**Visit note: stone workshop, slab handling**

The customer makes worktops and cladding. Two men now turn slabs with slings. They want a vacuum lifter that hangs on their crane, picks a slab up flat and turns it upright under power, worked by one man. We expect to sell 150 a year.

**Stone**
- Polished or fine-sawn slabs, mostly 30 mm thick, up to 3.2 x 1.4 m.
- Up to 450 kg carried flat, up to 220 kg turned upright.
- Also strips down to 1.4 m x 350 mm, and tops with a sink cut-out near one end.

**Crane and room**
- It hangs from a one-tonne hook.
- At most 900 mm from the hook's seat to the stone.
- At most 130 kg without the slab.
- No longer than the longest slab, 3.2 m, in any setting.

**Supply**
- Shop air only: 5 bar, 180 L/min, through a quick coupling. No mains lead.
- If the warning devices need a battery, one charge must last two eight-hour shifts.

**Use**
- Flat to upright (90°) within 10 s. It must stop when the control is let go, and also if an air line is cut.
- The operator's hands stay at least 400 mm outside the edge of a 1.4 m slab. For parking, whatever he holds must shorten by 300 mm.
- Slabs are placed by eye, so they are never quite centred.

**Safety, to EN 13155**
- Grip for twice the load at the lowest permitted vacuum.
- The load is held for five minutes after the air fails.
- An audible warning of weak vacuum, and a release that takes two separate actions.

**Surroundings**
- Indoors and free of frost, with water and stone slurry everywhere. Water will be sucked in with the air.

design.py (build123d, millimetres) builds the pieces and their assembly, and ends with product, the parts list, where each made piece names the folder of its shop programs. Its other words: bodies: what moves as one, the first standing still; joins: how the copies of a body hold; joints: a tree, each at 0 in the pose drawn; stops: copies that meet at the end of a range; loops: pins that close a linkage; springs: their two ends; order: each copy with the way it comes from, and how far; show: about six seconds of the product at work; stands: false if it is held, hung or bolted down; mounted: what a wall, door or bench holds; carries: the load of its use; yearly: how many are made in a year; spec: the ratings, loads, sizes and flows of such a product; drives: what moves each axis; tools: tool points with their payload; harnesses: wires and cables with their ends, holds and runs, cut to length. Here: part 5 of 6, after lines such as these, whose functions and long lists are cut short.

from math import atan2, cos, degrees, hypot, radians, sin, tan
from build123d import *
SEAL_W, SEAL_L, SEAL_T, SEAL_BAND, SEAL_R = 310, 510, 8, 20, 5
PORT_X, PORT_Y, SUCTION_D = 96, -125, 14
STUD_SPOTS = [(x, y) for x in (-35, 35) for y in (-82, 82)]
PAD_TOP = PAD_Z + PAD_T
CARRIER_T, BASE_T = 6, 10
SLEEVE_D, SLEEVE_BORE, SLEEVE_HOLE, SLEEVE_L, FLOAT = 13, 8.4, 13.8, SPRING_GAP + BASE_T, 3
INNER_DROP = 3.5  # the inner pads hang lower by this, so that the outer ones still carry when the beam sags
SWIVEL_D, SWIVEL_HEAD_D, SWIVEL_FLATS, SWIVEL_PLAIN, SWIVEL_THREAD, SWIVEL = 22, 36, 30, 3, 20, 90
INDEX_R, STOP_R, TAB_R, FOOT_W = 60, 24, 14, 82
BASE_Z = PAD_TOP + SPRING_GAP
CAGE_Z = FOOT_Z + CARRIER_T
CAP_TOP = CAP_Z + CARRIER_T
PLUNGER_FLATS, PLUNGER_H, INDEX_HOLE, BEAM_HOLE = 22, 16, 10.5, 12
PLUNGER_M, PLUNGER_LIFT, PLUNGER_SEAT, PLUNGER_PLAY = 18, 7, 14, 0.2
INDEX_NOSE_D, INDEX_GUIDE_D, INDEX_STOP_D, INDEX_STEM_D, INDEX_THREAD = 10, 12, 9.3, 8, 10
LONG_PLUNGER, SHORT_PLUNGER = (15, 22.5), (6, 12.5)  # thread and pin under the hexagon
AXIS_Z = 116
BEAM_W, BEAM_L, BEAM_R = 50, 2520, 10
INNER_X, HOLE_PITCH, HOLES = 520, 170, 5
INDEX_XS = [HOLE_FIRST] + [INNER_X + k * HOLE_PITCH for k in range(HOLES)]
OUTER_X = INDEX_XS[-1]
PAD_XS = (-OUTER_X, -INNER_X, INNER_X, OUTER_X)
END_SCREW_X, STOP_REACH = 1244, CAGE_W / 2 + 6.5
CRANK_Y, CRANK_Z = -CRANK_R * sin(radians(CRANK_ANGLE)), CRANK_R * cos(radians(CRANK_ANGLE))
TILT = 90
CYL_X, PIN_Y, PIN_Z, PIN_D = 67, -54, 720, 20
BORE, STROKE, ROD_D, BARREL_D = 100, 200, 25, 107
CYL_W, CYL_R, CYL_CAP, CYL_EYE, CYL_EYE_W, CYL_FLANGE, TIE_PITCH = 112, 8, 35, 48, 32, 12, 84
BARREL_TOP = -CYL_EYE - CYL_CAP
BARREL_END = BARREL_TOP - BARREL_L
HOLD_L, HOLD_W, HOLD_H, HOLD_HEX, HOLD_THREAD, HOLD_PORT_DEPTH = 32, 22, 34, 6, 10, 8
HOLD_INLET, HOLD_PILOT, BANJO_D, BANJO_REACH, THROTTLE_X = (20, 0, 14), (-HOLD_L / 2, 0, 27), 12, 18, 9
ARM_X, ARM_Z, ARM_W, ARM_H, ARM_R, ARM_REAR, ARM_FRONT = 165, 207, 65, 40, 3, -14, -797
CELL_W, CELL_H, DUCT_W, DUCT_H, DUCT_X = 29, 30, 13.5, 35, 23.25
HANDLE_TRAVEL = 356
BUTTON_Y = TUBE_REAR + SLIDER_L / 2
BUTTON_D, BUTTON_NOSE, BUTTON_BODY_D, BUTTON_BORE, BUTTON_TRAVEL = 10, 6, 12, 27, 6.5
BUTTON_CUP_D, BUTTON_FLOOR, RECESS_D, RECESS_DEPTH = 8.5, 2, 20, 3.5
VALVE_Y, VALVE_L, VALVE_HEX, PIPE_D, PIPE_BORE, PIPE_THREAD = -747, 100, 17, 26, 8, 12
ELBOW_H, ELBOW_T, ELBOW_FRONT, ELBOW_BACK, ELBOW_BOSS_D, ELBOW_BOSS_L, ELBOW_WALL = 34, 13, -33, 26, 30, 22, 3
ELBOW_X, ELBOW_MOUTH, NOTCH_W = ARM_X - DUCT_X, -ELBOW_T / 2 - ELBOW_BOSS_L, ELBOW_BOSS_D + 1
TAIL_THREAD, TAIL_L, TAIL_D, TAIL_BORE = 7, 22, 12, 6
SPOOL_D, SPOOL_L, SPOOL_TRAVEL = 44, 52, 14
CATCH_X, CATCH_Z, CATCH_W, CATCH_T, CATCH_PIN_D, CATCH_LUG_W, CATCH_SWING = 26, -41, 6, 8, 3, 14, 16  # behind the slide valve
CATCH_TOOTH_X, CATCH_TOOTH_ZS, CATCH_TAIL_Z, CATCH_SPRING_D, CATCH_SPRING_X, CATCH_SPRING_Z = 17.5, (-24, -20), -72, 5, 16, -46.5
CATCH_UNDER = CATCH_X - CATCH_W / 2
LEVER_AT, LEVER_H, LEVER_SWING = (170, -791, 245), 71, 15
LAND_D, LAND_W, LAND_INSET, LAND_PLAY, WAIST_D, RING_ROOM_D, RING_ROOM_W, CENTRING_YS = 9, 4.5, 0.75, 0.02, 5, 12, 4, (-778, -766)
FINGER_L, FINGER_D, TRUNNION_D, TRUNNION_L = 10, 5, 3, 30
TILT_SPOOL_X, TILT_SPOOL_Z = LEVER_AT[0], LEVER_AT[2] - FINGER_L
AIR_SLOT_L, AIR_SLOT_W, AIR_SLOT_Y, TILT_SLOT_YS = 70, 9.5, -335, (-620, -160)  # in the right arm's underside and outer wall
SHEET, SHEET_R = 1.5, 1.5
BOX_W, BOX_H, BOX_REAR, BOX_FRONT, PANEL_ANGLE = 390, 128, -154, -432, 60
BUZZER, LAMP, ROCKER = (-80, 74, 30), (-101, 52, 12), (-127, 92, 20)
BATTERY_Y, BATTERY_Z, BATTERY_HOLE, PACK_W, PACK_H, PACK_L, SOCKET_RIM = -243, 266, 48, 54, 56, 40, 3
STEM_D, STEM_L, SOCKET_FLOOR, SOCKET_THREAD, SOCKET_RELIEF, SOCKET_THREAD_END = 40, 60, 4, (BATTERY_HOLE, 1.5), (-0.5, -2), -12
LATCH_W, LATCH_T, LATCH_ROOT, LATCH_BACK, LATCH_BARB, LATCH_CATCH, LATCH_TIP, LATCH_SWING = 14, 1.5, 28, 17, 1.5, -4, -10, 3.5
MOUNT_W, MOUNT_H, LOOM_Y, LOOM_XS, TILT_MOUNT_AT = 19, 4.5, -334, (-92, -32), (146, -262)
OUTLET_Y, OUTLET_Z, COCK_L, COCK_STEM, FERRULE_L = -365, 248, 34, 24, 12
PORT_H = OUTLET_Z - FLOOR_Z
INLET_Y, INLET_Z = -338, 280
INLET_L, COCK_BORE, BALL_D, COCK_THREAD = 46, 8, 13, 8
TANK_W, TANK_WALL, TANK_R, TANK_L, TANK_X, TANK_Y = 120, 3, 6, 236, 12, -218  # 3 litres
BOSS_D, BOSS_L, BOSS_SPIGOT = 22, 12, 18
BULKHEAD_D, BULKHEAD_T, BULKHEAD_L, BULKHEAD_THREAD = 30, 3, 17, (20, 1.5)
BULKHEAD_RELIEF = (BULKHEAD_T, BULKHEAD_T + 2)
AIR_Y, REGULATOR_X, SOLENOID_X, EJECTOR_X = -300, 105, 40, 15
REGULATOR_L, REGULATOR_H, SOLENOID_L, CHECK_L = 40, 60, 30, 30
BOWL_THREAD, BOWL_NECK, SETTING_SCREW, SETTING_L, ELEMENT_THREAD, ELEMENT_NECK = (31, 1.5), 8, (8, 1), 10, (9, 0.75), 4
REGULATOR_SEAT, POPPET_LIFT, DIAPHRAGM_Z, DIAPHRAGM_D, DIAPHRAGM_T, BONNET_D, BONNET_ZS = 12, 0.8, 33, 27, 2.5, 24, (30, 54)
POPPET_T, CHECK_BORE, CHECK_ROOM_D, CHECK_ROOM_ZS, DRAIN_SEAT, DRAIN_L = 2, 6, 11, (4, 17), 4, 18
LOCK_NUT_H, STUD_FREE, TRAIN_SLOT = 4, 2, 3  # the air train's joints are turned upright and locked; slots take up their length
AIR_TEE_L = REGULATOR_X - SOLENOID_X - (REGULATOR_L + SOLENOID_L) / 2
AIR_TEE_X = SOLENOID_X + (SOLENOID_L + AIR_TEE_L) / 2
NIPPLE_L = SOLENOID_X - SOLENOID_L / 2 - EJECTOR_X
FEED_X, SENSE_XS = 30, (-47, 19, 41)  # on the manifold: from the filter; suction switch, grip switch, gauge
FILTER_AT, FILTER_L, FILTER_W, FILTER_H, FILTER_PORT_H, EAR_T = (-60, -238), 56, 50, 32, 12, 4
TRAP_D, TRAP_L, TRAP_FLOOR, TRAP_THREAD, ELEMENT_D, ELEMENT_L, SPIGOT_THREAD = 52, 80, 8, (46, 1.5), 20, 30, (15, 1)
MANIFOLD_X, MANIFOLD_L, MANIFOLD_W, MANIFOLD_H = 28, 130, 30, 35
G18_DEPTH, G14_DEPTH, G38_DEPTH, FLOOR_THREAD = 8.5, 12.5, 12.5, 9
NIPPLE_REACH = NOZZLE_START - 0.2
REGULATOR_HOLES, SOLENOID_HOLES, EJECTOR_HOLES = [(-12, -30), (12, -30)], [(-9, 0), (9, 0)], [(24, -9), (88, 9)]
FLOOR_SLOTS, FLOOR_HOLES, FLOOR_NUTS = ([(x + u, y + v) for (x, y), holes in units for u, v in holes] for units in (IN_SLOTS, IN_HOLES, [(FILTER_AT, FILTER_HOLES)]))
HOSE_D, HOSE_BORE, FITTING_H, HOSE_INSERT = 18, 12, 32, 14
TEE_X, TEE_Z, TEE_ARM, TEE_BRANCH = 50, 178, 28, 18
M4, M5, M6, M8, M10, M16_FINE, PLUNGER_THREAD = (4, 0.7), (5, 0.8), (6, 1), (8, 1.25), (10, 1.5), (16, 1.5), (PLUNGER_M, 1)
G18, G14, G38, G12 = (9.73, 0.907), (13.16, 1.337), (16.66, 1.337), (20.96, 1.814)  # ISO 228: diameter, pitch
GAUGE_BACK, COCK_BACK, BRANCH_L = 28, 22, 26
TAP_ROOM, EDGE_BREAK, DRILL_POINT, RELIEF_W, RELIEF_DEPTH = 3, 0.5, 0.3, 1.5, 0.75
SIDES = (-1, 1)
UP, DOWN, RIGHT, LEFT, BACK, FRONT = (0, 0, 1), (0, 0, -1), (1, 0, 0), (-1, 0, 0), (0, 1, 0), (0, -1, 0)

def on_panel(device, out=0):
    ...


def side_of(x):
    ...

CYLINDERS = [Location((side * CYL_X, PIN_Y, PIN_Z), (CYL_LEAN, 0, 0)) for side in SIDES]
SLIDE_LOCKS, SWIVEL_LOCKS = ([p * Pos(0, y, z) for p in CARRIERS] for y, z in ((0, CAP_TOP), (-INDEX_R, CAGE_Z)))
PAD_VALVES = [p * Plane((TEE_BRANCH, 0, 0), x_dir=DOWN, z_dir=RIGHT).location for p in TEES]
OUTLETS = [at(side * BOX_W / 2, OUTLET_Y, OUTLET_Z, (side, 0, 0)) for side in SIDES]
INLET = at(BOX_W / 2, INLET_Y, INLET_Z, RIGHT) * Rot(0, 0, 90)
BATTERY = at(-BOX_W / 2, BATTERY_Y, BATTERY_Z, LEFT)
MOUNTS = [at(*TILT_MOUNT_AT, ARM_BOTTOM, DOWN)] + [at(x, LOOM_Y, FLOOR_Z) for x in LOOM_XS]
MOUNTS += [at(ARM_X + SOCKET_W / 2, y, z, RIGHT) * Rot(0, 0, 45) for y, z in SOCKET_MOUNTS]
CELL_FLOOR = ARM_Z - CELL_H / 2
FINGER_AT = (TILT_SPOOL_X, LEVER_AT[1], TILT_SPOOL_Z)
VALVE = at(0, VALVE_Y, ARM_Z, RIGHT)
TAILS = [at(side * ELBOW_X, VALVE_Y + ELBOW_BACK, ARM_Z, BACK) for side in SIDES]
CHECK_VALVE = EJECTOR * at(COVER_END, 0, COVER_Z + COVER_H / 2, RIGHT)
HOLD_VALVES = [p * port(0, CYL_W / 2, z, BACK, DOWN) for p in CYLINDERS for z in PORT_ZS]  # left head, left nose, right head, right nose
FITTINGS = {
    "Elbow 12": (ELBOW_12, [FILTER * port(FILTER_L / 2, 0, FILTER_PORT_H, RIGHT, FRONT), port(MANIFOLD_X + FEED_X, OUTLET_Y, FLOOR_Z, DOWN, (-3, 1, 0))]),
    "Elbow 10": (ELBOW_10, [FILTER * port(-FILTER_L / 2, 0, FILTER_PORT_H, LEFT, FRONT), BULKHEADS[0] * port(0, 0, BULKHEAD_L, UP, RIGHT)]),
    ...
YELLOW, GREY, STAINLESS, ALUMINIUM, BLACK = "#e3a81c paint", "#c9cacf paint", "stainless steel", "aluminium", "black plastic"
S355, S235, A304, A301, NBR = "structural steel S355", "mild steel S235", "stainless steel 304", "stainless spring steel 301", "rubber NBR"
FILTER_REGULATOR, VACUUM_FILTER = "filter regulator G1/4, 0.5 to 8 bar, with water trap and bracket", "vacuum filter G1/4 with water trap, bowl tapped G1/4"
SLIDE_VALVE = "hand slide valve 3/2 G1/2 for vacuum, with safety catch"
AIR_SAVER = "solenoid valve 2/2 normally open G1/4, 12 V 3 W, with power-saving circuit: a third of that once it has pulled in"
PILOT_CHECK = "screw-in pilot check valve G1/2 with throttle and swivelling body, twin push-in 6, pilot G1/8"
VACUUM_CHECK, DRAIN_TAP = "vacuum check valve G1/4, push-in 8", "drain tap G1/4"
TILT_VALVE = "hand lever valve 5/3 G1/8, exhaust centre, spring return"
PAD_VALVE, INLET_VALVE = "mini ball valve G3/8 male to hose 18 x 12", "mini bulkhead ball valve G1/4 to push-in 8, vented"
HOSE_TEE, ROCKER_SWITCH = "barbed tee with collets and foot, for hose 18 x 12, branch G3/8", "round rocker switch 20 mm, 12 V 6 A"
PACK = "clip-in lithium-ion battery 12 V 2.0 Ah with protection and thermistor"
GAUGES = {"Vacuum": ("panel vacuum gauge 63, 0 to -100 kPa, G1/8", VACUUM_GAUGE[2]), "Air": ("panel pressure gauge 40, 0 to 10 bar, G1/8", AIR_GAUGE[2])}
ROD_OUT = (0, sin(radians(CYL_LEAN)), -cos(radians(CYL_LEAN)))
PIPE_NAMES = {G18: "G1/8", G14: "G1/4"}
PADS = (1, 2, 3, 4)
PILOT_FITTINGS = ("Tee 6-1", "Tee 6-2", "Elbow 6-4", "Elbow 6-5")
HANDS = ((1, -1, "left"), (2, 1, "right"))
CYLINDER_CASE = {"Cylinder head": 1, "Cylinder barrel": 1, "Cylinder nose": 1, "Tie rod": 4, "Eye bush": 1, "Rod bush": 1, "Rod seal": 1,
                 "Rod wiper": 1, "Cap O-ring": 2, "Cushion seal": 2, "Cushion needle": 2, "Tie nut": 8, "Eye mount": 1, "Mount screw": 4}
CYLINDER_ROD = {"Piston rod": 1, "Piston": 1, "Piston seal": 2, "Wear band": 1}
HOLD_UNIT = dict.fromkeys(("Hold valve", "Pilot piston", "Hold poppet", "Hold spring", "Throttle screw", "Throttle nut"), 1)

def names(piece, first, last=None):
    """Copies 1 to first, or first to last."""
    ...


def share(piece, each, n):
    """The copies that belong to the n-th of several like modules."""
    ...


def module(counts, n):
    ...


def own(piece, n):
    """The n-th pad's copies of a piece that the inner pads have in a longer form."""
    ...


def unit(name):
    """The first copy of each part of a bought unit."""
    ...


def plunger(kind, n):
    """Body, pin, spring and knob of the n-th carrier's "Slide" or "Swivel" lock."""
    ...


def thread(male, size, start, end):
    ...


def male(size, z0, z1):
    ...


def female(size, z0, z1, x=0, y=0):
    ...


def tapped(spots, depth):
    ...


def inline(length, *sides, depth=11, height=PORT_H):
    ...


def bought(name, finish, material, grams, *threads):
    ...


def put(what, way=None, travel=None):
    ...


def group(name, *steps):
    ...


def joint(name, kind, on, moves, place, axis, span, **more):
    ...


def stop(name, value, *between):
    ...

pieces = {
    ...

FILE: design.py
    **{piece: words for kind, (name, d) in GAUGES.items() for piece, words in {
        f"{kind} gauge": bought(name, STAINLESS, A304, 2 * d, male((d, 1.5), 0, -12), male(G18, -28, -36)),
        f"{kind} dial": bought(name, "#c5282c paint" if kind == "Vacuum" else "light grey paint", "aluminium 5052-H32", 4),
        f"{kind} pointer": bought(name, "black paint", "aluminium 5052-H32", 0.2),
        f"{kind} lens": bought(name, "clear", "PC", 3),
        f"{kind} gauge nut": bought(f"panel ring nut M{d}x1.5", BLACK, "PA6", 5, female((d, 1.5), 0, 6))}.items()},
    "Buzzer": bought("panel buzzer 30 mm, 12 V 0.3 W, 95 dB", BLACK, "ABS", 25, male((BUZZER[2], 1.5), 0, -14)),
    "Buzzer nut": bought("panel ring nut M30x1.5", BLACK, "PA6", 2, female((BUZZER[2], 1.5), 0, 5)),
    "Lamp": bought("LED panel lamp 12 mm, red and green with common anode, 12 V 0.2 W", "#2a1214 plastic", "PC", 6, male((LAMP[2], 0.75), 0, -12)),
    "Lamp nut": bought("panel ring nut M12x0.75", BLACK, "PA6", 1, female((LAMP[2], 0.75), 0, 5)),
    "Rocker switch": bought(ROCKER_SWITCH, BLACK, "PA6", 5),
    "Rocker": bought(ROCKER_SWITCH, BLACK, "PA6", 1),
    "Rocker tab": bought(ROCKER_SWITCH, "brass", "brass C260", 0.2),
    "Tie mount": bought("self-adhesive cable tie mount 19 x 19", "white plastic", "PA6", 0.8),
    "Rating plate": bought("self-adhesive printed plate 200 x 24: flat 500 kg; upright 250 kg on four pads, 150 kg on three or two", ALUMINIUM, "aluminium 5052-H32", 10),
    "Voltmeter": bought("LCD panel voltmeter 12 V 0.02 W", "#242238 plastic", "ABS", 8),
    "Battery socket nut": bought("panel ring nut M48x1.5", BLACK, "PA6", 5, female((BATTERY_HOLE, 1.5), 0, 6)),
    "Battery": bought(PACK, "#241c24 plastic", "PC-ABS", 184),
    "Battery latch": {**bought(PACK, "#241c24 plastic", "PC-ABS", 1), "flexible": True},
    "Pad valve": bought(PAD_VALVE, "chrome", "brass CW617N", 110, male(G38, 0, -COCK_THREAD)),
    "Pad valve handle": bought(PAD_VALVE, BLACK, "PA6-GF30", 6),
    "Outlet union": bought("bulkhead union G3/8, hose 18 x 12 to push-in 12", "chrome", "brass CW617N", 110, male(G38, 0, -12)),
    "Inlet valve": bought(INLET_VALVE, "chrome", "brass CW617N", 100, male(G38, 0, -12), female(G14, INLET_L, INLET_L - G14_DEPTH)),
    "Inlet valve handle": bought(INLET_VALVE, BLACK, "PA6-GF30", 6),
    "Air plug": bought("quick coupling plug 7.2, G1/4", "zinc steel", "steel C45", 22, male(G14, 0, -9)),
    "Bulkhead nut": bought("lock nut G3/8", "chrome", "brass C360", 8, female(G38, 0, 5)),
    "Drain tap": bought(DRAIN_TAP, "brass", "brass CW617N", 22, male(G14, 0, -8), female(M8, DRAIN_SEAT, DRAIN_L)),
    "Drain screw": bought(DRAIN_TAP, "brass", "brass CW617N", 8, male(M8, DRAIN_SEAT + 4, DRAIN_L + 2)),
    "Regulator": bought(FILTER_REGULATOR, "dark grey paint", "aluminium A380", 260, *tapped(REGULATOR_HOLES, EAR_T),
                        male(BOWL_THREAD, 0, -BOWL_NECK), male(ELEMENT_THREAD, -BOWL_NECK, -BOWL_NECK - ELEMENT_NECK),
                        female(SETTING_SCREW, REGULATOR_H, BONNET_ZS[1]),
                        *inline(REGULATOR_L, *SIDES), thread(False, G18, (0, -REGULATOR_L / 2, PORT_H), (0, G18_DEPTH - REGULATOR_L / 2, PORT_H))),
    "Regulator cap": bought(FILTER_REGULATOR, BLACK, "acetal (POM)", 15, male(SETTING_SCREW, 0, -SETTING_L)),
    "Water bowl": bought(FILTER_REGULATOR, "clear", "PC", 25, female(BOWL_THREAD, 0, -BOWL_NECK - TAP_ROOM)),
    "Air element": bought(FILTER_REGULATOR, "bronze", "sintered bronze", 15, female(ELEMENT_THREAD, 0, ELEMENT_NECK + TAP_ROOM)),
    "Regulator poppet": bought(FILTER_REGULATOR, "brass", "brass C360", 2),
    "Diaphragm": bought(FILTER_REGULATOR, "black rubber", NBR, 2),
    "Solenoid valve": bought(AIR_SAVER, BLACK, "aluminium 6061-T6", 115, *tapped(SOLENOID_HOLES, 9), *inline(SOLENOID_L, *SIDES)),
    "Winding": bought(AIR_SAVER, "copper", "copper", 25),
    "Armature": bought(AIR_SAVER, STAINLESS, "stainless steel 430", 9),
    "Silencer": bought("porous plastic silencer G3/8", "white plastic", "HDPE", 12, male(G38, 0, -8)),
    "Check valve": bought(VACUUM_CHECK, "brass", "brass CW617N", 45, male(G14, 0, -8)),
    "Check poppet": bought(VACUUM_CHECK, "black rubber", NBR, 0.3),
    "Vacuum switch": bought("vacuum switch G1/4, two PNP outputs, 12 V 0.1 W", BLACK, "PBT-GF30", 30, male(G14, 0, -8)),
    "Grip switch": bought("diaphragm vacuum switch G1/8 for wet air, contact closes at -60 kPa", BLACK, "PBT-GF30", 30, male(G18, 0, -8)),
    "Suction switch": bought("diaphragm vacuum switch G1/8 for wet air, contact opens at -5 kPa", BLACK, "PBT-GF30", 30, male(G18, 0, -8)),
    "Vacuum filter": bought(VACUUM_FILTER, BLACK, "PA6-GF30", 130, *inline(FILTER_L, *SIDES, height=FILTER_PORT_H),
                            male(TRAP_THREAD, 0, -BOWL_NECK), male(SPIGOT_THREAD, -BOWL_NECK, -BOWL_NECK - ELEMENT_NECK)),
    "Trap bowl": bought(VACUUM_FILTER, "clear", "PC", 55, female(TRAP_THREAD, 0, -BOWL_NECK - TAP_ROOM), female(G14, -TRAP_L, TRAP_FLOOR - TRAP_L)),
    "Filter element": bought(VACUUM_FILTER, "white plastic", "HDPE", 4, female(SPIGOT_THREAD, 0, ELEMENT_NECK + TAP_ROOM)),
    "Hold valve": bought(PILOT_CHECK, ALUMINIUM, "aluminium 6061-T6", 75, male(G12, 0, -HOLD_THREAD), female(M4, HOLD_H, HOLD_INLET[2] - 2, THROTTLE_X),
                         thread(False, G18, HOLD_PILOT, Vector(HOLD_PILOT) + (HOLD_PORT_DEPTH, 0, 0))),
    "Pilot piston": bought(PILOT_CHECK, "brass", "brass C360", 4.4),
    "Hold poppet": bought(PILOT_CHECK, "black rubber", NBR, 0.3),
    "Throttle screw": bought(PILOT_CHECK, "chrome", "brass C360", 5, male(M4, 8, HOLD_INLET[2] - HOLD_H)),
    "Throttle nut": bought(PILOT_CHECK, "chrome", "brass C360", 0.5, female(M4, 0, 2)),
    **{piece: bought(name, STAINLESS, A301, grams) for piece, name, grams in (
        ("Setting spring", FILTER_REGULATOR, 6), ("Poppet spring", FILTER_REGULATOR, 0.3), ("Armature spring", AIR_SAVER, 0.2),
        ("Check spring", VACUUM_CHECK, 0.1), ("Hold spring", PILOT_CHECK, 0.2), ("Catch spring", SLIDE_VALVE, 0.2))},
    "Air tee": bought("positionable tee G1/4 male to male, branch push-in 6", "brass", "brass CW617N", 55,
                      *[male(G14, s * (AIR_TEE_L / 2 - LOCK_NUT_H - STUD_FREE), s * (AIR_TEE_L / 2 + 8)) for s in SIDES]),
    "Nipple": bought("positionable reducing nipple G3/8 to G1/4", "brass", "brass CW617N", 40, male(G38, 0, NIPPLE_REACH),
                     male(G14, LOCK_NUT_H + STUD_FREE - NIPPLE_L, -NIPPLE_L - 8)),
    "Sealing nut": bought("lock nut G1/4 with sealing ring", "chrome", "brass C360", 4, female(G14, 0, LOCK_NUT_H)),
    **{piece: {"bought": f"push-in {piece.lower().rstrip(' 0123456789')} fitting {PIPE_NAMES[size]}, tube {tube}", "finish": "chrome", "material": "brass CW617N",
               "threads": [thread(length > 0, size, (0, 0, 0), (0, 0, -length))]} for piece, ((size, length, _, tube, _, _), _) in FITTINGS.items()},
}
for kind, (length, _) in (("Slide", LONG_PLUNGER), ("Swivel", SHORT_PLUNGER)):
    pieces[f"{kind} plunger"]["threads"] = [male(PLUNGER_THREAD, -RELIEF_W, -length)]
    pieces[f"{kind} index pin"]["threads"] = [male(M6, PLUNGER_H + RELIEF_W, PLUNGER_H + INDEX_THREAD)]
pieces["Cage cap"]["threads"] = pieces["Inner cap"]["threads"] = [female(PLUNGER_THREAD, CARRIER_T, 0)]
pieces["Cage foot"]["threads"] = [female(PLUNGER_THREAD, CARRIER_T, 0, y=-INDEX_R)]
pieces["Swivel pin"]["threads"] = [male(M16_FINE, SWIVEL_PLAIN, SWIVEL_THREAD)]
pieces["Valve pipe"]["threads"] = [male(G12, 0, -PIPE_THREAD)]
pieces["Arm elbow"]["threads"] = [thread(False, G18, (0, ELBOW_BACK, 0), (0, ELBOW_BACK - G18_DEPTH, 0))]
pieces["Tank boss"]["threads"] = [female(G14, BOSS_L, -TANK_WALL)]
pieces["Bulkhead boss"]["threads"] = [female(G14, BULKHEAD_L, -TANK_WALL), male(BULKHEAD_THREAD, BULKHEAD_RELIEF[1], BULKHEAD_L)]
pieces["Battery socket"]["threads"] = [male(SOCKET_THREAD, SOCKET_RELIEF[1], SOCKET_THREAD_END)]
pieces["Manifold"]["threads"] = [*inline(MANIFOLD_L, *SIDES, depth=G14_DEPTH), female(G14, 0, G14_DEPTH, FEED_X),
                                 *[female(G18, MANIFOLD_H, MANIFOLD_H - G18_DEPTH, x) for x in SENSE_XS]]

bodies = {
    "hanger": [],
    "beam": ["Beam-1", *names("Beam plug", 2), *names("Stop screw", 6), *names("Pivot bush", 2), *names("Bush screw", 4), *names("Crank", 2),
             *names("Crank cheek", 4), *names("Crank bush", 2), *names("Bolt", 4), *names("Bolt washer", 4),
             "Slab-1"],  # it is the pads' vacuum that holds the slab
    "handle": [*names("Handle tube", 2), *names("Tee sleeve", 2), *names("Set screw", 2), "Crossbar-1", *names("Grip", 2), "Pendant pocket-1", "Pocket back-1",
               *names("Slider", 2), *names("Slider pin", 2), "Button spring-1"],
    "sleeve": ["Valve sleeve-1", *names("Sleeve O-ring", 3)], "catch": ["Release catch-1"], "button": ["Lock button-1"],
    "lever": ["Tilt lever-1"], "spool": ["Tilt spool-1"], "rocker": ["Rocker-1"], "battery": ["Battery-1"], "inlet handle": ["Inlet valve handle-1"],
}
joins = [
    *[[copy, "Head plate-1", "weld"] for copy in names("Head rib", 3) + names("Lug", 4) + names("Leg", 2)],  # MIG; the stainless pieces TIG
    ["Pocket back-1", "Pendant pocket-1", "weld"], ["Pocket back-1", "Crossbar-1", "weld"],
    ["Left side-1", "Box tray-1", "weld"], ["Right side-1", "Box tray-1", "weld"],
    *[[copy, "Tank shell-1", "weld"] for copy in names("Tank end", 2) + names("Tank boss", 2) + names("Bulkhead boss", 2)],
    *[[copy, "Box tray-1", "press"] for copy in names("Standoff", 4) + names("Clinch nut", 5, 6)],
    *[[copy, "Battery socket-1", "press"] for copy in names("Battery contact", 2)],
    *[[copy, "Right arm-1", "glue"] for copy in ["Tie mount-1", "Air slot guard-1", *names("Edge guard", 3, 4)]],
    *[[copy, "Box tray-1", "glue"] for copy in ["Rating plate-1", *names("Tie mount", 2, 3)]], ["Lid gasket-1", "Box lid-1", "glue"],
    *[[copy, "Arm socket-2", "glue"] for copy in names("Tie mount", 4, 5)],
    *[[device, sheet, "snap"] for device in ("Rocker switch-1", "Voltmeter-1") for sheet in ("Alarm fascia-1", "Box tray-1")],
    *[[f"{kind} {piece}-1", f"{kind} gauge-1", "press"] for kind in GAUGES for piece in ("dial", "pointer", "lens")],
]
joints = [
    joint("tilt", "hinge", "hanger", "beam", (0, 0, AXIS_Z), RIGHT, (0, TILT)),
    joint("handle", "slide", "hanger", "handle", (ARM_X, ARM_FRONT, ARM_Z), BACK, (0, HANDLE_TRAVEL),
          after={"button": BUTTON_TRAVEL}, holds_by=["Lock button-1", "Left arm-1"]),
    joint("button", "slide", "handle", "button", (-ARM_X, BUTTON_Y, CELL_FLOOR), UP, (0, BUTTON_TRAVEL)),
    joint("catch", "hinge", "hanger", "catch", (VALVE * Pos(CATCH_X, 0, CATCH_Z)).position, UP, (0, CATCH_SWING)),
    joint("release", "slide", "hanger", "sleeve", (0, VALVE_Y, ARM_Z), LEFT, (0, SPOOL_TRAVEL),
          after={"catch": CATCH_SWING}, holds_by=["Release catch-1", "Valve sleeve-1"]),
    joint("lever", "hinge", "hanger", "lever", LEVER_AT, RIGHT, (-LEVER_SWING, LEVER_SWING)),  # the spool's spring centres it
    joint("spool", "slide", "hanger", "spool", FINGER_AT, BACK, [side * FINGER_L * sin(radians(LEVER_SWING)) for side in SIDES]),
    joint("alarm switch", "hinge", "hanger", "rocker", on_panel(ROCKER, SHEET).position, RIGHT, (0, 20), holds_by=["Rocker switch-1", "Rocker-1"]),
    joint("battery", "slide", "hanger", "battery", BATTERY.position, LEFT, (0, 70), comes_out=True,
          after={f"latch {n}": LATCH_SWING for n in (1, 2)}, holds_by=["Battery latch-1", "Battery socket-1"]),
    joint("inlet valve", "hinge", "hanger", "inlet handle", (BOX_W / 2 + COCK_STEM, INLET_Y, INLET_Z), FRONT, (0, 90), holds_by=["Inlet valve-1", "Inlet valve handle-1"]),
]
stops = [
    stop("handle", 0, "Slider-1", "Travel stop-1"), stop("handle", HANDLE_TRAVEL, "Slider-1", "Travel stop-2"),
    *[stop("release", end, "Valve sleeve-1", "Slide valve-1") for end in (0, SPOOL_TRAVEL)],
    *[stop("catch", end, "Release catch-1", "Slide valve-1") for end in (0, CATCH_SWING)],
    stop("button", 0, "Lock button-1", "Left arm-1"), stop("button", BUTTON_TRAVEL, "Lock button-1", "Slider-1"),
]
loops = [{"between": ["spool", "lever"], "type": "slot", "at": FINGER_AT, "axis": RIGHT, "along": UP}]
springs = [{"copy": "Centring spring-1", "window": True,
            "from": ["hanger", (TILT_SPOOL_X, CENTRING_YS[0], TILT_SPOOL_Z)], "to": ["spool", (TILT_SPOOL_X, CENTRING_YS[1], TILT_SPOOL_Z)]},
           {"copy": "Button spring-1", "from": ["button", (-ARM_X, BUTTON_Y, CELL_FLOOR + BUTTON_FLOOR)], "to": ["handle", (-ARM_X, BUTTON_Y, CELL_FLOOR + BUTTON_BORE)]},
           {"copy": "Catch spring-1", "from": ["hanger", (VALVE * Pos(CATCH_SPRING_X, 0, CATCH_SPRING_Z)).position],
            "to": ["catch", (VALVE * Pos(CATCH_UNDER, 0, CATCH_SPRING_Z)).position]}]

for n, side, hand in HANDS:
    bodies[f"{hand} cylinder"] = module(CYLINDER_CASE, n) + [copy for k in (2 * n - 1, 2 * n) for copy in (*module(HOLD_UNIT, k), PILOT_FITTINGS[k - 1])]
    bodies[f"{hand} rod"] = [*module(CYLINDER_ROD, n), f"Rod nut-{n}", f"Rod fork-{n}", f"Fork pin-{n}", f"Pin washer-{n + 2}", f"Pin shim-{n + 2}", f"Circlip-{n + 2}"]
    bodies[f"latch {n}"] = [f"Battery latch-{n}"]
    bodies[f"{hand} valve handle"] = [f"Pad valve handle-{n}"]
    joins += [
        [f"Leg-{n}", f"Collar-{n}", "weld"], [f"Leg-{n}", "Cross tube-1", "weld"], [f"Arm socket-{n}", "Cross tube-1", "weld"],
        [f"Socket doubler-{n}", f"Arm socket-{n}", "weld"],
        *[[cheek, f"Crank-{n}", "weld"] for cheek in share("Crank cheek", 2, n)],
        [f"Crank bush-{n}", f"Crank-{n}", "press"], [f"Beam plug-{n}", "Beam-1", "press"],
        [f"Handle tube-{n}", f"Tee sleeve-{n}", "weld"], [f"Slider pin-{n}", f"Slider-{n}", "press"], [f"Grip-{n}", "Crossbar-1", "press"],
        *[[copy, f"{hand.title()} side-1", "press"] for copy in [*share("Clinch nut", 2, n), f"Clinch nut-{n + 6}"]], [f"Edge guard-{n}", f"{hand.title()} arm-1", "glue"],
    ]
    eye = (side * CYL_X, PIN_Y, PIN_Z)
    joints += [
        joint(f"{hand} swing", "hinge", "hanger", f"{hand} cylinder", eye, RIGHT, (-7, 0)),
        joint(f"{hand} stroke", "slide", f"{hand} cylinder", f"{hand} rod", eye, ROD_OUT, (0, STROKE + 0.2)),
        joint(f"latch {n}", "hinge", "battery", f"latch {n}", (BATTERY * Pos(0, side * (PACK_H / 2 - LATCH_T), LATCH_ROOT)).position, (0, side, 0), (0, LATCH_SWING),
              flexes=f"Battery latch-{n}"),
    ]
    stops += [
        stop(f"{hand} stroke", 0, f"Piston-{n}", f"Cylinder head-{n}"), stop(f"{hand} stroke", STROKE + 0.2, f"Piston-{n}", f"Cylinder nose-{n}"),
    ]
    loops.append({"between": [f"{hand} rod", "beam"], "at": (side * CYL_X, CRANK_Y, AXIS_Z + CRANK_Z), "axis": RIGHT})

PAD_GAP = OUTER_X - INNER_X - SEAL_W
for n, x in zip(PADS, PAD_XS):
    side = side_of(x)
    end, neighbour = (n + 1) // 2, n + 1 if n % 2 else n - 1
    bodies[f"carrier {n}"] = [f"{piece}-{n}" for piece in ("Cage", "Cage foot", "Slide plunger", "Swivel plunger", "Swivel disc", "Swivel pin",
                                                            "Swivel shim", "Swivel nut", "Keeper pin", "Swivel stop")] + own("Cage cap", n)
    bodies[f"base {n}"] = [f"Base plate-{n}"]
    for kind, place in (("Slide", SLIDE_LOCKS[n - 1].position), ("Swivel", SWIVEL_LOCKS[n - 1].position)):
        (body, pin, spring, knob), lock = plunger(kind, n), f"{kind.lower()} lock {n}"
        bodies[lock] = [pin, knob]
        bodies[f"carrier {n}"].append(spring)
        stops += [stop(lock, 0, knob, body), stop(lock, PLUNGER_LIFT, pin, body)]
        springs.append({"copy": spring, "from": [lock, place], "to": [f"carrier {n}", place + (0, 0, PLUNGER_SEAT)]})
    bodies[f"pad {n}"] = [f"{piece}-{n}" for piece in ("Pad plate", "Face plate", "Pad mat", "Pad seal", "Hose fitting")]
    bodies[f"pad {n}"] += [copy for piece in ("Face screw", "Dome washer", "Dome nut") for copy in share(piece, 6, n)]
    bodies[f"pad {n}"] += [copy for piece in ("Sealing washer", "Pad spring", "Pad washer", "Pad nut") for copy in share(piece, 4, n)]
    bodies[f"pad {n}"] += own("Pad screw", n) + own("Spring sleeve", n)
    drop = INNER_DROP if abs(x) == INNER_X else 0
    if abs(x) == INNER_X:  # a slide counts outward
        bodies[f"carrier {n}"] += [f"Hose tee-{end}", *share("Tee collet", 2, end), *share("Tee screw", 2, end), f"Pad valve-{end}"]
        ends = [(hole - INNER_X, f"Cage-{n}", screw) for hole, screw in zip(INDEX_XS[:3:2], share("Stop screw", 3, end))]
    else:
        ends = [(-PAD_GAP, f"Pad seal-{n}", f"Pad seal-{neighbour}"), (END_SCREW_X - STOP_REACH - OUTER_X, f"Cage-{n}", f"Stop screw-{3 * end}")]
    joins += [[f"Cage-{n}", f"Cage foot-{n}", "weld"], [f"Cage-{n}", *own("Cage cap", n), "weld"],
              [f"Swivel stop-{n}", f"Cage foot-{n}", "press"], [f"Keeper pin-{n}", f"Swivel pin-{n}", "press"],
              [f"Pad mat-{n}", f"Face plate-{n}", "glue"], [f"Pad seal-{n}", f"Pad plate-{n}", "glue"]]
    joints += [
        joint(f"slide {n}", "slide", "beam", f"carrier {n}", (x, 0, AXIS_Z), (side, 0, 0), [e[0] for e in ends],
              after={f"slide lock {n}": PLUNGER_LIFT}, holds_by=[f"Slide index pin-{n}", "Beam-1"]),
        joint(f"slide lock {n}", "slide", f"carrier {n}", f"slide lock {n}", (x, 0, CAP_TOP), UP, (0, PLUNGER_LIFT)),
        joint(f"swivel lock {n}", "slide", f"carrier {n}", f"swivel lock {n}", (x, side * INDEX_R, CAGE_Z), UP, (0, PLUNGER_LIFT)),
        joint(f"swivel {n}", "hinge", f"carrier {n}", f"base {n}", (x, 0, BASE_Z), (0, 0, -side), (0, SWIVEL),
              after={f"swivel lock {n}": PLUNGER_LIFT}, holds_by=[f"Swivel index pin-{n}", f"Base plate-{n}"]),
        joint(f"float {n}", "slide", f"base {n}", f"pad {n}", (x, 0, PAD_TOP), UP, (-drop, FLOAT)),
    ]
    stops += [
        *[stop(f"slide {n}", *e) for e in ends],
        *[stop(f"swivel {n}", value, f"Base plate-{n}", f"Swivel stop-{n}") for value in (0, SWIVEL)],
        stop(f"float {n}", -drop, f"Pad washer-{4 * n}", f"Base plate-{n}"), stop(f"float {n}", FLOAT, f"Pad plate-{n}", f"Swivel pin-{n}"),
    ]
    springs += [{"copy": copy, "from": [f"pad {n}", (x + u, v, PAD_TOP)], "to": [f"base {n}", (x + u, v, BASE_Z)]}
                for copy, (u, v) in zip(share("Pad spring", 4, n), STUD_SPOTS)]
# Each pad valve shuts off an outer pad, for a short slab or a cut-out. The inner pair has no valve, and alone holds 15 kN at -60 kPa.
joints += [joint(f"{hand} pad valve", "hinge", f"carrier {n + 1}", f"{hand} valve handle", (PAD_VALVES[n - 1] * Pos(0, 0, COCK_STEM)).position, (0, side, 0), (0, 90),
                 holds_by=[f"Pad valve-{n}", f"Pad valve handle-{n}"]) for n, side, hand in HANDS]

PANEL_OUT = (0, -sin(radians(PANEL_ANGLE)), cos(radians(PANEL_ANGLE)))
PANEL_IN = tuple(-v for v in PANEL_OUT)
UNDER_PANEL = [(0, 0, 2), (0, 80, 0), (0, 0, 140)]


def hanger_steps():
    """The legs are welded to the head plate on both sides before lugs and ribs stand in the torch's way."""
    return [
        put("Head plate-1"), put("Leg-1", LEFT, 60), put("Cross tube-1", FRONT, 60), put("Leg-2", RIGHT, 60),
        put(names("Lug", 4), FRONT, 40), put(names("Head rib", 3), FRONT, 40),
        put(names("Collar", 2), DOWN, 40), put(names("Arm socket", 2), FRONT, 40), put(names("Socket doubler", 2), FRONT, 60),
        put(names("Grease nipple", 2), BACK, 15), put(names("Tie mount", 4, 5), RIGHT, 10),
    ]


def drive_steps(n, side, hand):
    out, inward, ports, keepers = (side, 0, 0), (-side, 0, 0), (2 * n - 1, 2 * n), ("Pin washer", "Pin shim", "Circlip")
    return [
        put(f"Pivot bush-{n}", inward, 80),
        group(f"{hand} crank", put(f"Crank-{n}"), put(f"Crank cheek-{2 * n - 1}", LEFT, 30), put(f"Crank cheek-{2 * n}", RIGHT, 30), put(f"Crank bush-{n}", out, 40)),
        *[group(f"hold valve {k}", put(module(HOLD_UNIT, k)), put(PILOT_FITTINGS[k - 1], -Vector(ROD_OUT), 15)) for k in ports],
        group(f"{hand} drive", put(module(CYLINDER_CASE, n) + module(CYLINDER_ROD, n)),
              put([f"@hold valve {k}" for k in ports], (0, -ROD_OUT[2], ROD_OUT[1]), 15), put(f"Rod nut-{n}", ROD_OUT, 50), put(f"Rod fork-{n}", ROD_OUT, 40),
              put(f"@{hand} crank", DOWN, 60), put(f"Fork pin-{n}", out, 60), *[put(f"{piece}-{n + 2}", inward, 15) for piece in keepers]),
        put(f"@{hand} drive", FRONT, 150), put(f"Head pin-{n}", out, 70), *[put(f"{piece}-{n}", inward, 15) for piece in keepers],
    ]


def beam_steps():
    return [
        put("Beam-1", LEFT, BEAM_L / 2 + 300), put(["Bush screw-1", "Bush screw-3"], FRONT, 35), put(["Bush screw-2", "Bush screw-4"], BACK, 35),
        put(names("Bolt washer", 4), BACK, 20), put(names("Bolt", 4), BACK, 35),
    ]


def lock_group(kind, n):
    body, pin, spring, knob = plunger(kind, n)
    return group(f"{kind.lower()} lock {n}", put(body), put(spring, DOWN, 35), put(pin, DOWN, 45), put(knob, UP, 15))


def pad_steps(n, x):
    return [
        lock_group("Slide", n), lock_group("Swivel", n),
        group(f"carrier {n}", put(f"Cage foot-{n}"), put(f"Cage-{n}", UP, 20), put(own("Cage cap", n), UP, 20),
              put(f"Swivel stop-{n}", DOWN, 20), put(f"Swivel disc-{n}", DOWN, 20), put(f"Base plate-{n}", DOWN, 20),
              put(f"Swivel shim-{n}", DOWN, 20), put(f"Swivel pin-{n}", DOWN, 40),
              {"put": [f"Swivel nut-{n}"], "path": [(0, 0, 20), (0, 60, 0)]}, put(f"Keeper pin-{n}", BACK, 60),
              put(f"@swivel lock {n}", UP, 110)),
        group(f"face {n}", put(f"Face plate-{n}"), put(f"Pad mat-{n}", DOWN, 20)),
        group(f"pad {n}", put(f"Pad plate-{n}"), put(share("Sealing washer", 4, n), DOWN, 10), put(own("Pad screw", n), DOWN, 55),
              put(f"@face {n}", DOWN, 20), put(share("Face screw", 6, n), DOWN, 30), put(share("Dome washer", 6, n), UP, 15), put(share("Dome nut", 6, n), UP, 15),
              put(f"Pad seal-{n}", DOWN, 20), put(f"Hose fitting-{n}", UP, 20), put(own("Spring sleeve", n), UP, 40), put(share("Pad spring", 4, n), UP, 40),
              put(f"@carrier {n}", UP, 40), put(share("Pad washer", 4, n), UP, 20), put(share("Pad nut", 4, n), UP, 20)),
        put(f"@pad {n}", (side_of(x), 0, 0), BEAM_L / 2 + SEAL_W - abs(x)), put(f"@slide lock {n}", UP, 35),
    ]


def tee_steps(n, side, hand):
    return [
        group(f"{hand} tee", put([f"Hose tee-{n}", *share("Tee collet", 2, n)]), put([f"Pad valve-{n}", f"Pad valve handle-{n}"], (side, 0, 0), 15)),
        put(f"@{hand} tee", UP, 60), put(share("Tee screw", 2, n), UP, 45),
    ]


def tube_group(n, hand, *lock):
    return group(f"{hand} tube", put(f"Handle tube-{n}"), put(f"Tee sleeve-{n}", FRONT, 30), put(f"End bush-{n}", BACK, 160), put(f"Slider-{n}", BACK, 40),
                 put(f"Slider pin-{n}", RIGHT, 35), *lock)


def handle_steps():
    return [
        group("left arm", put("Left arm-1"), put("Edge guard-1", RIGHT, 10)),
        group("right arm", put("Right arm-1"), put("Edge guard-2", LEFT, 10), put(names("Edge guard", 3, 4), RIGHT, 10),
              put(["Air slot guard-1", "Tie mount-1"], DOWN, 10)),
        tube_group(1, "left", put("Button spring-1", DOWN, 35), put("Lock button-1", DOWN, 30)), tube_group(2, "right"),
        # The cross pipe is built and leak-tested with its two hoses; then the arms slide over them.
        group("arms", put(unit(SLIDE_VALVE) + names("Sleeve O-ring", 2, 3)),
              *[put(f"{piece}-{n}", (side, 0, 0), 30) for n, side, _ in HANDS for piece in ("Valve pipe", "Pipe O-ring", "Arm elbow")],
              put(names("Hose tail", 2), BACK, 15), put(["@left arm", "@right arm"], BACK, 110),
              put(names("Elbow screw", 2), DOWN, 20), put(names("Pipe screw", 2), BACK, 15)),
        group("handle", put("Pocket back-1"), put("Pendant pocket-1", FRONT, 80), put("Crossbar-1", BACK, 30), put("@left tube", LEFT, 200), put("@right tube", RIGHT, 200),
              {**put("@arms", BACK, 200), "aside": {"Lock button-1": (0, 0, BUTTON_TRAVEL)}},
              put(names("Set screw", 2), FRONT, 10), put("Grip-1", LEFT, 130), put("Grip-2", RIGHT, 130),
              put(names("End bush screw", 4) + names("Travel stop", 4), DOWN, 20),
              put(unit(TILT_VALVE), UP, 20), put(names("Tilt valve screw", 2), UP, 35), put(names("Elbow 6", 3), RIGHT, 15), put(names("Tilt silencer", 2), RIGHT, 15),
              put(names("Nut plate", 2), BACK, 70)),
        put("@handle", FRONT, 80), put(names("Bolt washer", 5, 8), DOWN, 10), put(names("Arm bolt", 4), DOWN, 31),
    ]


def box_steps():
    gauges = [[f"{kind} {piece}-1" for piece in ("gauge", "dial", "pointer", "lens")] for kind in GAUGES]
    first = len(FLOOR_SLOTS + FLOOR_HOLES)
    return [
        group("tank", put("Tank shell-1"), put(names("Tank boss", 2), FRONT, 20), put(names("Bulkhead boss", 2), DOWN, 20),
              put("Tank end-1", LEFT, 20), put("Tank end-2", RIGHT, 20), put(["Elbow 8-1", "Vacuum switch-1"], FRONT, 15)),
        group("jet", put("Ejector diffuser-1"), put("Ejector nozzle-1", RIGHT, 15),
              put("O-ring 11-1", RIGHT, 15), put("O-ring 10-1", LEFT, 65), put("O-ring 9-1", LEFT, 45), put("O-ring 8-1", LEFT, 20)),
        group("ejector", put("Ejector casing-1"), put("@jet", RIGHT, 110), put("Nipple-1", RIGHT, 15), put("Sealing nut-3", RIGHT, 20), put("Flap sheet-1", UP, 10),
              put(names("Cover washer", 4), UP, 10), put("Ejector cover-1", UP, 10), put(names("Cover screw", 4), UP, 35), put(unit(VACUUM_CHECK), LEFT, 15)),
        group("air tee", put("Air tee-1"), put("Sealing nut-1", RIGHT, 20), put("Sealing nut-2", LEFT, 20)),
        group("air train", put(unit(FILTER_REGULATOR)), put("@air tee", LEFT, 15), put(unit(AIR_SAVER), LEFT, 15),
              put("@ejector", LEFT, 15), put("Elbow 8-2", RIGHT, 15), put("Elbow 4-1", FRONT, 15)),
        group("manifold", put("Manifold-1"), put(["Suction switch-1", "Grip switch-1", "Straight 4-1"], UP, 15),
              put("Straight 12-1", LEFT, 15), put("Straight 12-2", RIGHT, 15)),
        group("filter", put(unit(VACUUM_FILTER)), put("Elbow 12-1", RIGHT, 15), put("Elbow 10-1", LEFT, 15), put(["Drain tap-2", "Drain screw-2"], DOWN, 20)),
        group("battery socket", put("Battery socket-1"), put(names("Battery contact", 2), LEFT, 80)),
        group("box", put("Box tray-1"), put("Left side-1", LEFT, 40), put("Right side-1", RIGHT, 40),
              *[{"put": share("Clinch nut", 2, n), "path": [(0, -10, 0), (-side * 40, 0, 0), (0, 0, 120)]} for n, side, _ in HANDS],
              put(names("Clinch nut", 5, 6), UP, 10), put(names("Standoff", 4), DOWN, 15),
              put("Clinch nut-7", RIGHT, 15), put("Clinch nut-8", LEFT, 15),
              put(["Alarm fascia-1", "Rating plate-1"], PANEL_OUT, 20), *[put(gauge, PANEL_OUT, 50) for gauge in gauges],
              put(["Buzzer-1", "Lamp-1", "Voltmeter-1"], PANEL_OUT, 35), put(["Rocker switch-1", "Rocker-1", *names("Rocker tab", 2)], PANEL_OUT, 35),
              put(["Vacuum gauge nut-1", "Air gauge nut-1", "Buzzer nut-1", "Lamp nut-1"], PANEL_IN, 36),
              {"put": ["@manifold"], "path": UNDER_PANEL}, put(names("Gauge elbow", 2), PANEL_IN, 10),
              put("Outlet union-1", LEFT, 30), put("Outlet union-2", RIGHT, 30),
              put(["Inlet valve-1", "Inlet valve handle-1"], RIGHT, 30),
              put("Bulkhead nut-1", RIGHT, 30), put(names("Bulkhead nut", 2, 3), LEFT, 30), put("Air plug-1", RIGHT, 20),
              put("@battery socket", LEFT, 80), put("Battery socket nut-1", RIGHT, 80), put(names("Tie mount", 2, 3), UP, 130),
              put("@air train", UP, 200), put("@tank", UP, 150), put(names("Tank nut", 2), DOWN, 20),
              put(names("Unit screw", first) + ["Silencer-1"], DOWN, 20), put(unit(DRAIN_TAP), DOWN, 20), put(["Elbow 10-2", "Elbow 12-2"], DOWN, 20),
              put("@filter", DOWN, 20), put(names("Unit screw", first + 1, first + len(FLOOR_NUTS)), DOWN, 20),
              {"put": ["Alarm board-1"], "path": [(0, 0, 75), (5, 0, 0), (0, 0, 55)]}, put(names("Board screw", 4), UP, 130)),
        put("@box", UP, 100), put(names("Box screw", 4), UP, 140),
        group("lid", put("Box lid-1"), put("Lid gasket-1", DOWN, 130)), put("@lid", UP, 140),
        put(names("Lid screw", 4), BACK, 20), put("Lid screw-5", LEFT, 20), put("Lid screw-6", RIGHT, 20),
        put(["Battery-1", *names("Battery latch", 2)], LEFT, 70),
    ]


# Screws without a lock nut, the swivel nuts, the plungers and their knobs get medium thread locker; pipe threads get sealant; the edge guards are bonded.
order = [
    *hanger_steps(), *[step for hand in HANDS for step in drive_steps(*hand)], *beam_steps(),
    *[step for n in (2, 1, 3, 4) for step in pad_steps(n, PAD_XS[n - 1])],
    put(names("Stop screw", 6), BACK, 20), put("Beam plug-1", LEFT, 20), put("Beam plug-2", RIGHT, 20),
    *[step for hand in HANDS for step in tee_steps(*hand)],
    *handle_steps(), *box_steps(), put("Slab-1", DOWN, 50),
]


def mouth(copy, way=1):
    """The end of a hose in one of the push-in fittings."""
    piece, _, n = copy.rpartition("-")
    (*_, height, reach), places = FITTINGS[piece]
    plane = Plane(places[int(n) - 1])
    return copy, plane.from_local_coords((way * reach, 0, height)), plane.x_dir * way if reach else plane.z_dir


def tied(n, d):
    """A bundle of this diameter on the n-th tie mount."""
    return {"tie": f"Tie mount-{n}", "at": (MOUNTS[n - 1] * Pos(0, 0, MOUNT_H + d / 2)).position, "along": Plane(MOUNTS[n - 1]).x_dir}


def fitted(copy, place, out):
    return {"on": copy, "by": "fitting", "at": place, "out": out}


def hose(name, d, start, *way, after="Box screw-1", holds=None, last=None):
    """One hose: its ends are (copy, place, way out), with free lengths, points and holds between them. Its second end may be plugged later."""
    *way, end = way
    return {"name": name, "after": after, "holds": holds or {}, "runs": [["a", *way, "b"]],
            "ends": {"a": fitted(*start), "b": {**fitted(*end), **({"after": last} if last else {})}}, "cables": [{"kind": HOSE_KINDS[d], "d": d, "from": "a", "to": "b"}]}


def banjo(n, side):
    """The n-th hold valve's inlet that looks left (-1) or right (1)."""
    return f"Hold valve-{n}", (HOLD_VALVES[n - 1] * Pos(HOLD_INLET)).position + (side * BANJO_REACH, 0, 0), (side, 0, 0)


def on_rod(side, out, back, z):
    """A tube tied to a cylinder's outer rear tie rod."""
    place = CYLINDERS[side > 0] * Pos(side * (TIE_PITCH / 2 + out), TIE_PITCH / 2 + back, z)
    return {"tie": "Tie rod-8" if side > 0 else "Tie rod-2", "at": place.position, "along": ROD_OUT}


def tail(n):
    return f"Hose tail-{n}", (TAILS[n - 1] * Pos(0, 0, TAIL_L)).position, BACK


def tilt_lane(k, to):
    """The way of the tilt valve's k-th line through the side slot and along the right arm's outer duct."""
    slot, duct = (ARM_Z + TILT_LANES[k] * pitch for pitch in (6.5, 11))
    y = TILT_SLOT_YS[0]
    return [(AIR_LANE_X + 19, y - 55, slot), (AIR_LANE_X, y + 35, slot), (AIR_LANE_X, y + 120, duct), (AIR_LANE_X, to, duct)]


def axial(copy, place, z):
    """The end of a hose on the axis of a valve or union."""
    plane = Plane(place).offset(z)
    return copy, plane.origin, plane.z_dir * side_of(z)


def outlet(n, z=-COCK_BACK):
    return axial(f"Outlet union-{n}", OUTLETS[n - 1], z)


HOSE_KINDS = {4: "white PU hose 4x2.5", 6: "white PU hose 6x4", 8: "white PU hose 8x6", 10: "white PU hose 10x7", 12: "white PU hose 12x8",
              HOSE_D: "white wire-wound PVC hose 18x12"}
AIR_LANE_X, TILT_LANES = ARM_X + DUCT_X, (1, -1, 0)
FEED_LOOP = [(290, -340, 246), (308, -228, 240), (302, -100, 242), (318, 10, 238), (385, 95, 222), (455, 140, 197), (528, 125, 180), (566, 70, 178)]
# The pads' hoses are cut for the widest setting of slides and swivels, and their slack bows toward the handle
OUTER_RUNS = {-1: [(730, -45, 200), (830, -150, 240), (990, -220, 250), (1160, -185, 245), (1275, -135, 180)],
              1: [(730, -45, 190), (830, -160, 215), (990, -230, 228), (1160, -195, 215), (1275, -138, 160)]}
# Air, 5 bar and 180 L/min from the shop: plug, inlet valve, regulator, then the gauge, the tilt valve, and the solenoid valve with the ejector.
# Vacuum, -75 kPa: ejector, check valve, tank, right arm, slide valve, left arm, filter, manifold, then on each side a tee to the inner pad
# and, through a ball valve, to the outer one. No valve lies between the inner pads and the gauge and switches that watch them.
# The five lines to the handle's valves lie in the arms' ducts, which hold them over their length; the tilt's tubes run on behind the cylinders
harnesses = [
    hose("Air supply", 8, axial("Inlet valve-1", INLET, -COCK_BACK), 190, (146, -328, 305), (150, -290, 330), (150, -260, 300), mouth("Elbow 8-2"),
         after="Inlet valve-1", last="Box screw-1"),
    hose("Air gauge line", 4, mouth("Elbow 4-1"), 72, mouth("Gauge elbow-2")),
    hose("Tilt supply", 6, mouth("Elbow 6-2"), 520, *tilt_lane(1, -380), (AIR_LANE_X, -315, 178), (178, -272, 178), "tie", 125, (100, -268, 178), (73, -293, 190),
         ("Air tee-1", (AIR_TEE_X, AIR_Y, OUTLET_Z - BRANCH_L), DOWN), holds={"tie": tied(1, 6)}),
    hose("Cylinder head line", 6, mouth("Elbow 6-1"), 672, *tilt_lane(0, -215), (203, -120, 210), "arm", 275, (195, -35, 290), "low", 86, "high", 118, banjo(3, 1),
         holds={"arm": tied(4, 6), "low": on_rod(1, 3, 8, BARREL_END + 60), "high": on_rod(1, 3, 8, BARREL_TOP - 100)}),
    hose("Cylinder nose line", 6, mouth("Elbow 6-3"), 730, *tilt_lane(2, -215), (203, -120, 201), "arm", 235, (198, -22, 255), (150, -10, 325), banjo(4, 1),
         holds={"arm": tied(5, 6)}),
    *[hose(f"Cylinder link {n}", 6, banjo(n, 1), 102, banjo(n + 2, -1)) for n in (1, 2)],
    *[hose(f"Pilot link {n}", 6, mouth(PILOT_FITTINGS[n - 1]), 102, mouth(PILOT_FITTINGS[n + 1])) for n in (1, 2)],
    hose("Nose pilot line", 6, banjo(1, -1), 130, "tie", 156, mouth("Tee 6-2", -1), holds={"tie": on_rod(-1, 0, 8.5, BARREL_TOP - 110)}),
    hose("Head pilot line", 6, banjo(2, -1), 175, "tie", 206, mouth("Tee 6-1", -1), holds={"tie": on_rod(-1, 7, 5, BARREL_TOP - 130)}),
    hose("Ejector line", 8, ("Check valve-1", (CHECK_VALVE * Pos(0, 0, CHECK_L)).position, LEFT), 138, mouth("Elbow 8-1")),
    hose("Tank line", 10, tail(2), 515, (ELBOW_X, -280, ARM_Z), (125, -230, ARM_Z - 4), mouth("Elbow 10-2"), after="Hose tail-2", last="Box screw-1"),
    hose("Valve line", 10, tail(1), 447, (-ELBOW_X, -355, ARM_Z), (-125, -308, ARM_Z), mouth("Elbow 10-1"), after="Hose tail-1", last="Box screw-1"),
    hose("Filter line", 12, mouth("Elbow 12-1"), 113, mouth("Elbow 12-2")),
    hose("Vacuum gauge line", 4, mouth("Straight 4-1"), 100, (88, -342, 316), mouth("Gauge elbow-1"), after="Gauge elbow-1"),
    # The outlet unions are pushed through the box's sides onto these two, with their nuts waiting on the tubes.
    hose("Outlet line left", 12, mouth("Straight 12-1"), 114, outlet(1), after="Outlet union-1"),
    hose("Outlet line right", 12, mouth("Straight 12-2"), 58, outlet(2), after="Outlet union-2"),
]
for n, side, hand in HANDS:
    feed, onward = ((f"Hose tee-{n}", (side * (INNER_X + TEE_X), way * TEE_ARM, TEE_Z), (0, way, 0)) for way in (1, -1))
    inner, outer = ((f"Hose fitting-{k}", (PAD_XS[k - 1] + side * PORT_X, PORT_Y, PAD_TOP + FITTING_H), UP) for k in (n + 1, 3 * n - 2))
    harnesses += [
        hose(f"Feed hose {hand}", HOSE_D, outlet(n, COCK_L + FERRULE_L), 815, *[(side * x, y, z) for x, y, z in FEED_LOOP], feed),
        hose(f"Pad hose {hand}", HOSE_D, onward, 295, inner),
        hose(f"Outer hose {hand}", HOSE_D, axial(f"Pad valve-{n}", PAD_VALVES[n - 1], COCK_L + FERRULE_L),
             900, *[(side * x, y, z) for x, y, z in OUTER_RUNS[side]], outer),
    ]

# Current: the battery gives 12 V through the board's 1 A fuse and guard diode, then the rocker switch: 0.31 A at most, 0.11 A with the jet shut (18 hours), else 13 mA.
#   J1, Battery lead: the socket's two blades.
#   J2, Panel loom: rocker switch, voltmeter 0.02 W, the red lamp 0.2 W with the buzzer 0.3 W on one low-side driver, and the green lamp.
#   J3, Air saver loom: the tank's vacuum switch; SAFE is high beyond -60 kPa, FULL from -75 kPa back to -65 kPa. Between lifts the tank is full: no jet, no alarm.
#   J4, Air saver loom: the solenoid valve, on a driver of its own; it is open without current. A weak battery sounds the alarm and frees it.
#   J5, Air saver loom: the pads' two switches pass SAFE on, the grip switch beyond -60 kPa (GRIP: the green lamp), the suction switch while the pads are
#   vented (CLEAR). From -5 to -60 kPa at the pads, or with the plug off, neither does: the alarm sounds and the jet runs. Only green means lift; a dead alarm is dark.
VOLTS = 12
BOARD_PLUGS = {"J1": ("BAT", "GND"), "J2": ("GUARDED", "+12V", "+12V", "GND", "+12V", "+12V", "ALARM", "ALARM", "GREEN"),
               "J3": ("+12V", "FULL", "GND", "SAFE"), "J4": ("+12V", "VALVE"), "J5": ("SAFE", "GRIP", "SAFE", "CLEAR")}


def plugs(*refs):
    return {ref: {"board": "Alarm board-1", "ref": ref} for ref in refs}


def soldered(copy, place, out):
    return {"on": copy, "by": "solder", "at": place.position, "out": out}


def leads(copy, place, out):
    return {"on": copy, "by": "lead", "at": place.position, "out": out, "row": RIGHT, "pitch": 1.5}


def wires(ref, size, *cores):
    """From each pin of a plug in turn: (far end, colour, amps)."""
    return [[net, f"{ref}.{pin}", end, f"{size} {colour}", amps] for pin, (net, (end, colour, amps)) in enumerate(zip(BOARD_PLUGS[ref], cores), 1)]
